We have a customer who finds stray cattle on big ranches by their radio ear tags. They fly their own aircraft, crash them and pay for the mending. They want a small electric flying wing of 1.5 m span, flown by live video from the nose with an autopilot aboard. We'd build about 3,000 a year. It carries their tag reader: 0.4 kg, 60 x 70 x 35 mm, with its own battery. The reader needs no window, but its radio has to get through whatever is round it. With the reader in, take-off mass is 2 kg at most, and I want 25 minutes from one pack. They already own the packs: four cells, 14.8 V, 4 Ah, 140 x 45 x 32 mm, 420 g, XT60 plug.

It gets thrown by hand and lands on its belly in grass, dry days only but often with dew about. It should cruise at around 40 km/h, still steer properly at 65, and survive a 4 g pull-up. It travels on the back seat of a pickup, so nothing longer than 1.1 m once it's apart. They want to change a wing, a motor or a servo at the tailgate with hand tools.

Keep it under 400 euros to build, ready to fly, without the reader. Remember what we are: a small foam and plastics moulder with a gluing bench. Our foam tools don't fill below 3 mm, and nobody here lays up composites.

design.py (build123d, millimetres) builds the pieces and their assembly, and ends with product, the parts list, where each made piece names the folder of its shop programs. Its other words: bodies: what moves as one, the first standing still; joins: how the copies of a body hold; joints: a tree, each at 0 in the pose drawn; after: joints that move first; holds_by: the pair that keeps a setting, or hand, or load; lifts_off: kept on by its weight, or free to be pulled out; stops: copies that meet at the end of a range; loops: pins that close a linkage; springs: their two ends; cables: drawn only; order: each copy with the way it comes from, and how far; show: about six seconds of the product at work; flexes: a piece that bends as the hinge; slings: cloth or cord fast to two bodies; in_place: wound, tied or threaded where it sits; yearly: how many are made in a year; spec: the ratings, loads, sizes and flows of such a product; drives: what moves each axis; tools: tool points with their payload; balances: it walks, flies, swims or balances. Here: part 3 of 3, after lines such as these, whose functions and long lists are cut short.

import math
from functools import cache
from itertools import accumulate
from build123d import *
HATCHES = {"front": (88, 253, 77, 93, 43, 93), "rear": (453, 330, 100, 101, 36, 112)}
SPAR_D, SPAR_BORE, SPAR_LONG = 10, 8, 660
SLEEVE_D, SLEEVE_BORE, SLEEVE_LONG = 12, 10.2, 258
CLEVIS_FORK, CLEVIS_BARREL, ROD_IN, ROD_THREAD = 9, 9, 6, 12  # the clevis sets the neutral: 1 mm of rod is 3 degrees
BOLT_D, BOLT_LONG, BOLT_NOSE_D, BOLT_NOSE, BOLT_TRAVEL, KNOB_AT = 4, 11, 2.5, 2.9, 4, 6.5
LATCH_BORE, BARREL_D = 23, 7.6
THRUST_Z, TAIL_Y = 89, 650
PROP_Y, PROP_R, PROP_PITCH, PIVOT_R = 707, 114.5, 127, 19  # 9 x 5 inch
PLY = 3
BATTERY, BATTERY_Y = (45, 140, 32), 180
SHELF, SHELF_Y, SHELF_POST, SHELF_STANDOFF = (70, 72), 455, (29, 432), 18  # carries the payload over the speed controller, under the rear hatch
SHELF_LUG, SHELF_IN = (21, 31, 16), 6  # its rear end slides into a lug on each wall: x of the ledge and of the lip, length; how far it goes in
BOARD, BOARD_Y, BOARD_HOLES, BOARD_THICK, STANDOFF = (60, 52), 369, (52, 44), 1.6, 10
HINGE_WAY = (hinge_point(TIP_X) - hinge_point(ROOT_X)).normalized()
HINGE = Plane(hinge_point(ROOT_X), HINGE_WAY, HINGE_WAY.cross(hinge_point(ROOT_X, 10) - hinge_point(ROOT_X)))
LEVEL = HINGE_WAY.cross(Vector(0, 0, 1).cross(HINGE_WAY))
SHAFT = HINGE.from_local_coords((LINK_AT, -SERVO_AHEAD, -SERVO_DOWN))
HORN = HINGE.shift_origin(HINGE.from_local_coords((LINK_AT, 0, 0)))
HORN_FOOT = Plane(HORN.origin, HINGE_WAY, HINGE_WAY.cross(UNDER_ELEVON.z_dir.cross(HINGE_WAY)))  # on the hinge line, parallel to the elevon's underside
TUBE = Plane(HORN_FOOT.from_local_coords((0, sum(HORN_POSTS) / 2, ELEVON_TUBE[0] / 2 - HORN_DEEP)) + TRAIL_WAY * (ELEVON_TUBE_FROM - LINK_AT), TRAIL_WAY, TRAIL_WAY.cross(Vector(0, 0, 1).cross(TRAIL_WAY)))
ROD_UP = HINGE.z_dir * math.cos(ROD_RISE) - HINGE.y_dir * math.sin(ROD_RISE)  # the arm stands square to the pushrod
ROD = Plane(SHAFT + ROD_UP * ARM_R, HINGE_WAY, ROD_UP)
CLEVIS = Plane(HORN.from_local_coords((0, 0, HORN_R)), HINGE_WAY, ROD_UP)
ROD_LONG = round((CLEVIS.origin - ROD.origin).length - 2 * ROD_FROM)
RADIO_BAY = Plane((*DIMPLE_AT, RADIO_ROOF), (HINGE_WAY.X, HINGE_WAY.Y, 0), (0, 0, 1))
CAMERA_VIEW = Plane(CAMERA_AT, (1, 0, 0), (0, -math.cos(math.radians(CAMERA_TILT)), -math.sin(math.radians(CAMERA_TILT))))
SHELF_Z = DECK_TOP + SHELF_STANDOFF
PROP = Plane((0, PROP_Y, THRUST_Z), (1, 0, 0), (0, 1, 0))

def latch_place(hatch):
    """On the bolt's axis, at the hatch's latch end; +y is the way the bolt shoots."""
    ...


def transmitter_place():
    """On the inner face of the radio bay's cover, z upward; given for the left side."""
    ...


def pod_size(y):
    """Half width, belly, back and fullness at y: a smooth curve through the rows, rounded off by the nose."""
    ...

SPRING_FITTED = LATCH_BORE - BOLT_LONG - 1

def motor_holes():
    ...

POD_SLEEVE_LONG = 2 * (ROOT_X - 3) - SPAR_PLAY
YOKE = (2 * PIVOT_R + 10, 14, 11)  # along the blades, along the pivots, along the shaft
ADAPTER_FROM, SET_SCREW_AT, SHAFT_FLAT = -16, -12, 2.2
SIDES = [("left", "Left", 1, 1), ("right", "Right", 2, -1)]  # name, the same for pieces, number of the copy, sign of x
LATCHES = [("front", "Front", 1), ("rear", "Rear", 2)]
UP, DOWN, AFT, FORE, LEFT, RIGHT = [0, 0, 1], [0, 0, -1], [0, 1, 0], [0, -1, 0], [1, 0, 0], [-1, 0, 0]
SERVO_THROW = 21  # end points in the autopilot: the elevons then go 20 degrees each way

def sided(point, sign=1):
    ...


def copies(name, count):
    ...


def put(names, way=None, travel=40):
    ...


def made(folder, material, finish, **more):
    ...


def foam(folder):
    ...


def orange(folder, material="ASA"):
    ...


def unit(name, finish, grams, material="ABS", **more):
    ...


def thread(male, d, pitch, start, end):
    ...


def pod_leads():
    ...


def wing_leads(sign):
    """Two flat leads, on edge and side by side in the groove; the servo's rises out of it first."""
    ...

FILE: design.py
def wing_joins(name, piece, n, sign):
    wing, cover, half, elevon = (f"{piece} {part}-1" for part in ("wing", "spar cover", "pod half", "elevon"))
    radio = "Receiver-1" if sign > 0 else "Video transmitter-1"
    glued = [(f"{part}-{n}", wing) for part in ("Stiffener", "Spar sleeve", "Spar rib", "Wing socket", "Wing clip", "Connector bracket", "Servo socket")]
    glued += [(cover, wing), (f"{piece} winglet-1", wing), *((f"Spar sleeve-{n}", part) for part in (f"Wing socket-{n}", f"Spar rib-{n}", cover))]
    glued += [(f"{part}-{n}", elevon) for part in ("Horn", "Horn plate", "Elevon tube")] + [(f"{part}-{n}", f"Elevon tube-{n}") for part in ("Horn", "Horn plate")]
    glued += [(part, half) for part in (f"Wing tongue-{n}", f"Clip plate-{n}", f"Connector bracket-{n + 2}")] + [("Pod sleeve-1", f"Wing tongue-{n}")]
    glued += [(part, half) for part in ("Fin-1", "Motor mount-1", "Battery tray-1", "Deck-1", "Latch catch-1", "Latch catch-2")]
    glued += [(f"{part}-{n}", side) for part in ("Hinge strip", "Hinge tape") for side in (wing, elevon)]
    # Dabs of hot melt and tape, which come off again for a repair; the transmitter sits on its plate by heat-conducting adhesive
    glued += [(f"Servo-{n}", wing), (f"Bay cover-{n}", wing)]
    glued += [(radio, wing), ("Bay cover-3", wing)] if sign > 0 else [(radio, "Heat plate-1"), ("Heat plate-1", wing)]
    return [
        *([a, b, "glue"] for a, b in glued),
        [f"Tongue insert-{n}", f"Wing tongue-{n}", "press"],  # knurled and set hot
        [f"Wing clip-{n}", f"Clip plate-{n}", "snap"],
        # Plugs hold by their contacts' springs and latches
        [f"Signal plug-{n + 3}", radio, "press"],
        [f"Servo plug-{n + 3}", f"Servo socket-{n}", "press"],
    ]


def connector_steps(group, connector, n, way):
    """A wired DE-9 is screwed to bracket n on the bench."""
    return {"group": group, "steps": [put(f"Connector bracket-{n}"), put(connector, [way, 0, 0], 15), put([f"Connector screw-{2 * n - k}" for k in (1, 0)], [way, 0, 0], 10)]}


def wing_steps(name, piece, n, sign):
    out, under = [sign, 0, 0], sided(-HORN_FOOT.z_dir, sign)
    radio = [put("Receiver-1")] if sign > 0 else [put("Heat plate-1"), put("Video transmitter-1", UP, 10)]
    port = RADIO_BAY if sign > 0 else transmitter_place()
    return {"group": f"{name} wing", "steps": [
        put(f"{piece} wing-1"),
        put(f"Stiffener-{n}", UP),
        {"group": f"{name} sleeve", "steps": [put(f"Wing socket-{n}"), put(f"Spar sleeve-{n}", out, 20), put(f"Spar rib-{n}", out, 10)]},
        put([f"@{name} sleeve"], DOWN),
        {"group": f"{name} radio", "steps": [*radio, put(f"Signal plug-{n + 3}", sided(-port.x_dir, sign), 10)]},
        put([f"@{name} radio"], DOWN),
        connector_steps(f"{name} plug", f"Root plug-{n}", n, -sign),
        put([f"@{name} plug"], DOWN),
        put(f"Wing clip-{n}", DOWN),
        put(f"Servo socket-{n}", sided(-LEVEL, sign)),
        put(f"{piece} spar cover-1", DOWN),
        {"put": [f"Servo plug-{n + 3}"], "path": [sided(HINGE_WAY * 10, sign), sided(LEVEL * -40, sign)]},
        put([f"Servo-{n}", f"Servo arm-{n}"], sided(-LEVEL, sign), 50),
        put([f"Bay cover-{n}", *["Bay cover-3"] * (sign > 0)], DOWN),
        put(f"{piece} winglet-1", out),
        {"group": f"{name} elevon", "steps": [
            put(f"{piece} elevon-1"), put(f"Elevon tube-{n}", sided(-TUBE.z_dir, sign), 15), put(f"Horn-{n}", sided(HORN_FOOT.z_dir, sign), 20),
            put(f"Horn plate-{n}", under, 10), put([f"Horn screw-{n}", f"Horn screw-{n + 2}"], under, 10)]},
        put([f"@{name} elevon"], AFT),  # wing and elevon lie in a cradle that sets the gap
        put(f"Hinge strip-{n}", sided(HINGE.z_dir - HINGE.y_dir, sign)),
        put(f"Hinge tape-{n}", DOWN, 15),
        {"group": f"{name} link", "steps": [
            put(f"Pushrod-{n}"), *(put(f"{part}-{k}", sided(ROD.y_dir * way, sign), 15) for k, way in ((n, 1), (n + 2, -1)) for part in ("Clevis nut", "Clevis"))]},
        put([f"@{name} link"], sided(ROD_UP, sign), 15),
        put([f"Clevis pin-{n}", f"Clevis pin-{n + 2}"], sided(HINGE_WAY, sign), 10),
    ]}


def hatch_axis(name):
    """The hatch tilts about the top of its tongue end; a positive turn opens it."""
    y0, y1 = HATCHES[name][:2]
    return {"at": sided((0, y0, pod_size(y0)[2])), "axis": [math.copysign(1, y1 - y0), 0, 0]}


def hatch_steps(name, piece, n):
    shoots = sided(latch_place(name).y_dir)
    return [
        {"put": [f"{piece} hatch-1"], "turn": {**hatch_axis(name), "angle": 20}, "path": [[0, shoots[1] * 18, 5], [0, 0, 60]]},
        {"group": f"{name} latch", "steps": [
            put(f"Latch body-{n}"), put(f"Latch spring-{n}", shoots, 30), put(f"Latch bolt-{n}", shoots, 20), put(f"Latch knob-{n}", UP, 12), put(f"Latch catch-{n}", shoots, 10)]},
        put([f"@{name} latch"], UP),  # latch and catch are glued in together, which lines them up
    ]


MOTOR = "brushless outrunner motor 2816 980 rpm/V 14.8 V 600 W, sensorless"
HOBBY_SERVO = "servo 17 g 6 V 0.3 N m, metal gears, with potentiometer and arm"
FOLDING_PROP = "folding pusher propeller 9 x 5 inch"
SET_SCREWS = copies("Adapter set screw with thread lock", 2)
STANDOFFS = copies("Standoff", 4) + copies("Shelf standoff", 2)
MOTOR_PARTS = ["Motor stator-1", "Motor rotor-1", *copies("Motor bearing outer ring", 2), *copies("Motor bearing inner ring", 2)]

product = {
    "name": "Flying wing, fixed-wing UAV",
    "yearly": 3000,
    "pieces": {
        **{name: foam(name.lower().replace(" ", "_")) for name in ("Fin", "Front hatch", "Rear hatch")},
        **{f"{side} {name}": foam(f"{side} {name}".lower().replace(" ", "_")) for side in ("Left", "Right") for name in ("pod half", "wing", "spar cover", "winglet", "elevon")},
        **{name: orange(name.lower().replace(" ", "_")) for name in ("Latch body", "Latch catch", "Wing tongue", "Wing socket", "Wing clip", "Clip plate", "Connector bracket")},
        "Motor mount": orange("motor_mount", "PA6-GF30"),
        "Horn": made("horn", "PA6", "white plastic"),
        "Horn plate": made("horn_plate", "ASA", "white plastic"),
        "Latch bolt": made("latch_bolt", "brass C360", "brass", threads=[thread(False, 2, 0.4, (0, -2, 1 - KNOB_AT), (0, 2, 1 - KNOB_AT))]),
        "Latch spring": made("latch_spring", "stainless steel 304", "stainless steel"),
        "Pushrod": made("pushrod", "stainless steel 304", "stainless steel", threads=[thread(True, 2, 0.4, (0, y, 0), (0, y + ROD_THREAD, 0)) for y in (0, ROD_LONG - ROD_THREAD)]),
        "Hinge strip": made("hinge_strip", "PET", "white plastic", flexible=True),  # no thicker: bending it takes a quarter of the servo's rated torque
        "Bay cover": made("bay_cover", "PET", "white plastic"),
        "Heat plate": made("heat_plate", "aluminium 5052-H32", "anodised aluminium"),
        "Spar sleeve": made("spar_sleeve", "ABS", "white plastic"),
        "Pod sleeve": made("pod_sleeve", "ABS", "white plastic"),
        "Spar rib": made("spar_rib", "plywood", "plywood"),
        "Payload shelf": made("payload_shelf", "plywood", "plywood"),
        "Battery tray": made("battery_tray", "plywood", "plywood"),
        "Deck": made("deck", "plywood", "plywood"),
        "Power board": made("power_board", "FR4", "green plastic"),
        "Latch knob": {"bought": "ISO4762 M2x8", "finish": "blackened steel"},
        "Tongue insert": {"bought": "INSERT M3x3"},
        "Wing lock screw": {"bought": "ISO4762 M3x6"},  # with a nylon locking patch
        "Clevis nut": {"bought": "ISO4032 M2"},
        "Clevis pin": {"bought": "ISO4762 M1.6x5"},
        "Motor screw with thread lock": {"bought": "ISO10642 M3x8"},
        "Mount screw": {"bought": "TAPPING 2.9x9.5"},
        "Connector screw": {"bought": "TAPPING 2.2x6.5"},
        "Horn screw": {"bought": "TAPPING 2.2x6.5"},
        "Shelf screw": {"bought": "ISO7380 M3x8"},  # with a nylon locking patch
        "Blade pivot": {"bought": "ISO4762 M3x20"},
        "Pivot nut": {"bought": "ISO10511 M3"},
        "Board screw": {"bought": "ISO4762 M3x6"},  # with a nylon locking patch
        "Deck screw": {"bought": "ISO4762 M3x8"},
        "Deck washer": {"bought": "ISO7089 M3"},
        **{name: unit(f"hexagon standoff M3 x {long}, tapped through", "aluminium", long / 20, "aluminium 6061-T6", threads=[thread(False, 3, 0.5, (0, 0, 0), (0, 0, long))])
           for name, long in (("Standoff", STANDOFF), ("Shelf standoff", SHELF_STANDOFF))},
        "Spar": unit("carbon fibre tube 10 x 8 x 660", "black plastic", 29, "carbon fibre"),
        "Stiffener": unit("glass fibre strip 6 x 1", "#d8d8d0 plastic", 6, "glass fibre"),
        "Elevon tube": unit("carbon fibre tube 5 x 4 x 610", "black plastic", 6.7, "carbon fibre"),
        "Hinge tape": unit("self-adhesive cloth hinge tape 19 mm", "white fabric", 1.5, "fabric", flexible=True),
        "Root plug": unit("D-sub DE-9 plug with solder cups and float bushings, 5 A", "zinc steel", 4),
        "Root socket": unit("D-sub DE-9 socket with solder cups and float bushings, 5 A", "zinc steel", 5),
        "Servo": unit(HOBBY_SERVO, "black plastic", 16),
        "Servo arm": unit(HOBBY_SERVO, "white plastic", 1, "PA6"),
        "Clevis": unit("nylon clevis M2", "white plastic", 0.3, "PA6", threads=[thread(False, 2, 0.4, (0, -CLEVIS_FORK - CLEVIS_BARREL, 0), (0, -CLEVIS_FORK, 0)), thread(False, 1.6, 0.35, (-2.6, 0, 0), (2.6, 0, 0))]),
        "Motor stator": unit(MOTOR, "copper", 62, "aluminium 6061-T6", threads=[thread(False, 3, 0.5, (x, y, 0), (x, y, -6)) for x, y in motor_holes()]),
        "Motor rotor": unit(MOTOR, "dark red paint", 53, "steel C45"),
        "Motor bearing outer ring": unit(MOTOR, "steel", 1.6, "bearing steel 100Cr6"),
        "Motor bearing inner ring": unit(MOTOR, "steel", 0.7, "bearing steel 100Cr6"),
        "Motor cross": unit("cross mount for a 35 mm outrunner motor", "aluminium", 4.5, "aluminium 6061-T6"),
        "Adapter set screw with thread lock": {"bought": "ISO4026 M3x4"},
        "Propeller adapter": unit("propeller adapter for a 5 mm shaft, M8x1", "aluminium", 7, "aluminium 6061-T6",
                                  threads=[thread(True, 8, 1, (0, 0, 4), (0, 0, 14)), *(thread(False, 3, 0.5, (side * 7, 0, SET_SCREW_AT), (side * 2.5, 0, SET_SCREW_AT)) for side in (1, -1))]),
        "Propeller yoke": unit("folding propeller yoke 38 mm for 8 mm roots", "aluminium", 13, "aluminium 6061-T6"),
        "Spinner nut": unit("spinner nut M8x1", "aluminium", 7, "aluminium 6061-T6", threads=[thread(False, 8, 1, (0, 0, YOKE[2] / 2), (0, 0, 16))]),
        "Propeller blade": unit(f"blade of a {FOLDING_PROP}", "black plastic", 5, "PA6-GF30"),
        "Battery": unit("lithium polymer battery 4S 14.8 V 4 Ah 30C", "blue plastic", 420),
        "Battery grip": unit("self-adhesive hook-and-loop tape 25 mm, both halves", "black fabric", 2, "fabric"),
        "Battery strap": unit("hook-and-loop strap 16 mm", "black fabric", 2.5, "fabric"),
        "Payload grip": unit("self-adhesive hook-and-loop tape 25 mm, both halves", "black fabric", 1, "fabric"),
        "Payload strap": unit("hook-and-loop strap 16 mm", "black fabric", 2.5, "fabric"),
        **{name: unit("XT60 male connector 60 A", "yellow plastic", 3.5, "PA6") for name in ("Battery socket", "Controller plug")},
        **{name: unit("XT60 female connector 60 A", "yellow plastic", 3.5, "PA6") for name in ("Battery plug", "Controller socket")},
        "Speed controller": unit("brushless speed controller 60 A 14.8 V with brake", "red plastic", 60),
        "Controller strap": unit("hook-and-loop strap 16 mm with rubber back", "black fabric", 2, "fabric"),
        "Motor fuse": unit("blade fuse 40 A with holder for a circuit board", "black plastic", 4, "PA6"),
        "Servo regulator": unit("step-down regulator 6 V 3 A with fuse", "green plastic", 4, "FR4"),
        "Throttle switch": unit("rocker switch 15 x 10 mm, on-off, for signals", "black plastic", 2, "PA6"),
        "Autopilot": unit("autopilot 5 V 2 W with gyroscopes, accelerometers and barometer", "dark grey plastic", 30),
        "Autopilot pad": unit("double-sided foam tape 3 mm", "black foam", 0.7, "foam"),
        "Signal plug": unit("keyed signal plug JST-GH", "white plastic", 0.2, "PA6"),  # one size for three to six poles; the four on the power board aren't drawn, nor is the servo plug there on the throttle's lead, which brings the servos up to 3 A: a contact of this one bears 1 A
        "Servo plug": unit("three-pin servo plug 2.54 mm", "black plastic", 0.3, "PA6"),
        "Servo socket": unit("three-pin servo socket 2.54 mm", "black plastic", 0.6, "PA6"),
        "Motor plug": unit("bullet plug 3.5 mm 60 A with shrink sleeve", "black plastic", 0.7, "brass C360"),
        "GPS": unit("GPS receiver with compass 5 V 0.3 W", "black plastic", 12),
        "Camera": unit("FPV camera 19 mm 5 V 0.6 W", "black plastic", 9),
        "Receiver": unit("radio receiver 2.4 GHz 5 V 0.4 W", "black plastic", 10),
        "Video transmitter": unit("video transmitter 5.8 GHz 7-24 V 2 W with 5 V output", "aluminium", 12),
    },
    "bodies": {
        "frame": ["Left pod half-1", "Right pod half-1"],
        "rotor": ["Motor rotor-1", *copies("Motor bearing inner ring", 2), "Propeller adapter-1", *SET_SCREWS, "Propeller yoke-1", "Spinner nut-1", *copies("Blade pivot", 2), *copies("Pivot nut", 2)],
        **{f"blade {n}": [f"Propeller blade-{n}"] for n in (1, 2)},
        **{f"{name} arm": [f"Servo arm-{n}"] for name, _, n, _ in SIDES},
        **{f"{name} pushrod": [f"Pushrod-{n}", *(f"{part}-{k}" for part in ("Clevis", "Clevis nut", "Clevis pin") for k in (n, n + 2))] for name, _, n, _ in SIDES},
        **{f"{name} elevon": [f"{piece} elevon-1", *(f"{part}-{n}" for part in ("Horn", "Horn plate", "Horn screw", "Elevon tube")), f"Horn screw-{n + 2}"] for name, piece, n, _ in SIDES},
        **{f"{name} hatch": [f"{piece} hatch-1", f"Latch body-{n}", f"Latch spring-{n}"] for name, piece, n in LATCHES},
        **{f"{name} bolt": [f"Latch bolt-{n}", f"Latch knob-{n}"] for name, _, n in LATCHES},
    },
    "joins": [
        ["Left pod half-1", "Right pod half-1", "glue"],
        *(join for side in SIDES for join in wing_joins(*side)),
        *([f"Latch body-{n}", f"{piece} hatch-1", "glue"] for _, piece, n in LATCHES),
        # Thread lock
        *([f"Latch knob-{n}", f"Latch bolt-{n}", "glue"] for _, _, n in LATCHES),
        *([a, b, "glue"] for a, b in zip(copies("Deck screw", 6), STANDOFFS)),
        # Dabs of hot melt and tape, which come off again for a repair
        *([part, "Left pod half-1", "glue"] for part in ("Camera-1", "GPS-1", "Throttle switch-1")),
        ["Autopilot pad-1", "Deck-1", "glue"],
        ["Autopilot-1", "Autopilot pad-1", "glue"],
        ["Battery grip-1", "Battery tray-1", "glue"],
        ["Payload grip-1", "Payload shelf-1", "glue"],
        *([part, "Power board-1", "solder"] for part in ("Battery socket-1", "Controller socket-1", "Motor fuse-1", "Servo regulator-1")),
        # Plugs hold by their contacts' springs and latches
        *([plug, "Autopilot-1", "press"] for plug in copies("Signal plug", 3) + copies("Servo plug", 3)),
        *([plug, "Speed controller-1", "press"] for plug in copies("Motor plug", 3)),
        ["Signal plug-6", "Camera-1", "press"],
        *([f"{name} plug-1", f"{name} socket-1", "press"] for name in ("Battery", "Controller")),
        # The straps close by hook and loop, and the grip's hooks keep the pack from sliding
        *([strap, part, "tie"] for strap in copies("Battery strap", 2) for part in ("Battery-1", "Battery tray-1")),
        *([strap, "Payload shelf-1", "tie"] for strap in copies("Payload strap", 2)),
        ["Controller strap-1", "Speed controller-1", "tie"],
        ["Controller strap-1", "Deck-1", "glue"],  # it stays in its slots when the speed controller is drawn out
    ],
    "joints": [
        {"name": "propeller", "type": "hinge", "on": "frame", "moves": "rotor", "at": sided(PROP.origin), "axis": AFT},
        *({"name": f"blade fold {n}", "type": "hinge", "on": "rotor", "moves": f"blade {n}", "at": [sign * PIVOT_R, PROP_Y, THRUST_Z], "axis": [0, 0, sign], "range": [0, 90], "holds_by": "load"}
          for _, _, n, sign in SIDES),
        *(joint for name, _, n, sign in SIDES for joint in (
            {"name": f"{name} servo", "type": "hinge", "on": "frame", "moves": f"{name} arm", "at": sided(SHAFT, sign), "axis": sided(HINGE_WAY * sign, sign), "range": [-SERVO_THROW, SERVO_THROW]},
            {"name": f"{name} pushrod", "type": "hinge", "on": f"{name} arm", "moves": f"{name} pushrod", "at": sided(ROD.origin, sign), "axis": sided(HINGE_WAY * sign, sign)},
            {"name": f"{name} elevon", "type": "hinge", "on": "frame", "moves": f"{name} elevon", "at": sided(HORN.origin, sign), "axis": sided(HINGE_WAY * sign, sign), "flexes": f"Hinge strip-{n}"})),
        # A hatch has no pin: it tilts on its tongue until its latch end is clear, and is then drawn out
        *(joint for name, _, n in LATCHES for joint in (
            {"name": f"{name} hatch", "type": "hinge", "on": "frame", "moves": f"{name} hatch", **hatch_axis(name), "range": [0, 20], "after": {f"{name} latch": BOLT_TRAVEL}, "lifts_off": True, "holds_by": "hand"},
            {"name": f"{name} latch", "type": "slide", "on": f"{name} hatch", "moves": f"{name} bolt", "at": sided(latch_place(name).origin), "axis": sided(-latch_place(name).y_dir), "range": [0, BOLT_TRAVEL]})),
    ],
    "loops": [{"between": [f"{name} pushrod", f"{name} elevon"], "at": sided(CLEVIS.origin, sign), "axis": sided(HINGE_WAY, sign)} for name, _, _, sign in SIDES],
    "slings": [[f"Hinge tape-{n}", "frame", f"{name} elevon"] for name, _, n, _ in SIDES],
    "stops": [{"joint": f"{name} latch", "at": at, "between": [f"Latch knob-{n}", f"Latch body-{n}"]} for name, _, n in LATCHES for at in (0, BOLT_TRAVEL)],
    "springs": [{"copy": f"Latch spring-{n}", "from": [f"{name} hatch", sided(latch_place(name).from_local_coords((0, -LATCH_BORE, 0)))],
                 "to": [f"{name} bolt", sided(latch_place(name).from_local_coords((0, SPRING_FITTED - LATCH_BORE, 0)))]} for name, _, n in LATCHES],
    "drives": [
        {"joint": "propeller", "by": ["Motor stator-1", "Motor rotor-1"], "rated": 0.29, "peak": 0.39, "speed": 87000, "brake": False},  # at 30 A and 40 A; the speed is that without load
        *({"joint": f"{name} servo", "by": [f"Servo-{n}", f"Servo arm-{n}"], "rated": 0.1, "peak": 0.3, "speed": 430, "brake": False} for name, _, n, _ in SIDES),
    ],
    "tools": [{"on": "Payload shelf-1", "at": [0, SHELF_Y, SHELF_Z + PLY], "payload_kg": 0.4}],  # strapped on, up to 62 x 72 x 39 mm
    "balances": True,  # it flies

    # Rails: 14.8 V, 40 A from the battery through its XT60 (the only full cut-off), the power board's 40 A fuse and shunts and a second XT60 to the speed controller, on 12 AWG;
    #   the controller also guards the motor by cutting it on a stall or when hot.
    #   Three phases of 14 AWG run from there to the motor, which is braked and commutated by the controller and has no encoder.
    # 6 V, 3 A from a regulator on the power board, behind a fuse of its own, by the throttle lead, to the autopilot's servo rail; from there each servo
    #   (H-bridge and potentiometer inside) gets supply and pulse through three pins of its wing's DE-9.
    # 5 V, 2 A from the power board, behind a fuse of its own, with its current and voltage signals, to the autopilot, which feeds the GPS and, through the left DE-9, the receiver.
    # 14.8 V, 0.2 A, fused and filtered on the power board, through the right DE-9 to the video transmitter.
    # Stop: the pod's switch breaks the throttle's pulse, the arming switch is on the pilot's transmitter, and the speed controller cuts the motor when its signal is lost.
    # A flight pack has no guard of its own: the speed controller cuts the motor at 3.2 V a cell, so that the elevons still steer.
    "cables": pod_leads() + wing_leads(1) + wing_leads(-1),
    "order": [
        {"group": "drive", "steps": [put(MOTOR_PARTS), put("Motor cross-1", FORE, 10), put(copies("Motor screw with thread lock", 4), FORE, 15)]},
        {"group": "board", "steps": [put("Power board-1"), put(["Battery socket-1", "Controller socket-1", "Motor fuse-1", "Servo regulator-1"], UP, 10)]},
        {"group": "shelf", "steps": [put("Payload shelf-1"), put("Payload grip-1", UP, 4), *({"put": [strap], "in_place": "wound"} for strap in copies("Payload strap", 2))]},
        {"group": "deck", "steps": [
            put("Deck-1"), put(STANDOFFS, UP, 10), put(copies("Deck washer", 6), DOWN, 5), put(copies("Deck screw", 6), DOWN, 12),
            put(["Autopilot pad-1", "Speed controller-1"], UP, 20), {"put": ["Controller strap-1"], "in_place": "threaded"}, put("Autopilot-1", UP, 20)]},
        *(wing_steps(*side) for side in SIDES),
        *({"group": f"{name} tongue", "steps": [put(f"Wing tongue-{n}"), put(f"Tongue insert-{n}", UP, 8)]} for name, _, n, _ in SIDES),
        *(connector_steps(f"{name} socket", f"Root socket-{n}", n + 2, sign) for name, _, n, sign in SIDES),
        {"group": "right half", "steps": [put("Right pod half-1"), put(["@right socket"], LEFT, 50)]},
        put("Left pod half-1"),
        put(["@left socket"], RIGHT, 50),
        put(["Battery tray-1", "Camera-1", "GPS-1"], RIGHT, 50),
        put("Signal plug-6", sided(-CAMERA_VIEW.z_dir), 6),
        put(["@deck"], RIGHT, 50),
        put("Motor mount-1", RIGHT, 40),
        put(["@right half"], RIGHT, 50),
        put("Fin-1", UP, 20),
        put("Throttle switch-1", UP, 20),
        put(["@drive"], AFT, 20),  # the motor comes off again by these four screws, and its leads follow through the mount's window
        put(copies("Mount screw", 4), AFT, 60),
        put(copies("Motor plug", 3), AFT, 10),
        put(["@board"], UP, 90),
        put(copies("Board screw", 4), UP, 90),
        {"put": copies("Signal plug", 3) + copies("Servo plug", 3), "path": [[0, 0, 25], [0, 50, 0], [0, 0, 70]]},  # through the rear hatch's opening and under the bridge
        put("Battery grip-1", UP, 4),
        # The pod's fittings are glued in a jig, whose dummy spar and wing root line them up
        put("Pod sleeve-1", LEFT, POD_SLEEVE_LONG + 10),
        *(step for name, _, n, sign in SIDES for step in (put(f"Clip plate-{n}", [sign, 0, 0]), put([f"@{name} tongue"], [sign, 0, 0]))),
        {"put": ["@shelf"], "path": [[0, -SHELF_IN - 0.5, 0], [0, 0, 16], [0, -42, 0], [0, 0, 60]]},
        put(copies("Shelf screw", 2), UP, 70),
        put("Controller plug-1", UP, 70),
        put("Spar-1", LEFT, SPAR_LONG / 2 + 110),
        *(put([f"@{name} wing"], [sign, 0, 0], SLEEVE_LONG + 20) for name, _, _, sign in SIDES),
        put(copies("Wing lock screw", 2), DOWN, 25),
        {"put": ["Battery-1"], "path": [[0, 0, 3], [0, 174 - BATTERY_Y, 0], [0, 0, 100]]},
        *({"put": [strap], "in_place": "threaded"} for strap in copies("Battery strap", 2)),
        put("Battery plug-1", UP, 70),
        *(step for latch in LATCHES for step in hatch_steps(*latch)),
        {"group": "propeller", "steps": [
            put("Propeller yoke-1"), put(copies("Propeller blade", 2), AFT, 20),  # the pivots go in from opposite sides, which keeps the balance
            *(step for _, _, n, sign in SIDES for step in (put(f"Blade pivot-{n}", [0, 0, sign], 25), put(f"Pivot nut-{n}", [0, 0, -sign], 10)))]},
        put("Propeller adapter-1", AFT, 20),
        *(put(name, [sign, 0, 0], 10) for name, sign in zip(SET_SCREWS, (1, -1))),
        put(["@propeller"], AFT, 25),
        put("Spinner nut-1", AFT, 15),
    ],
    "show": [
        {"move": {"propeller": 720, "left servo": 20, "right servo": 20}, "seconds": 1.2, "steady": True},
        {"move": {"propeller": 1800, "left servo": -20, "right servo": -20}, "seconds": 1.2, "steady": True},
        {"move": {"propeller": 2880, "left servo": 20, "right servo": -20}, "seconds": 1.2, "steady": True},
        {"move": {"propeller": 3960, "left servo": -20, "right servo": 20}, "seconds": 1.2, "steady": True},
        {"move": {"propeller": 4680, "left servo": 0, "right servo": 0}, "seconds": 1, "steady": True},
        {"move": {"blade fold 1": 85, "blade fold 2": 85}, "seconds": 0.6},
    ],
    "spec": {"size": [1500, None, None], "grams": 2010, "volts": 14.8, "watts": 120, "run_hours": 0.42, "use": "outdoor"},  # watts: the mean of a flight
}
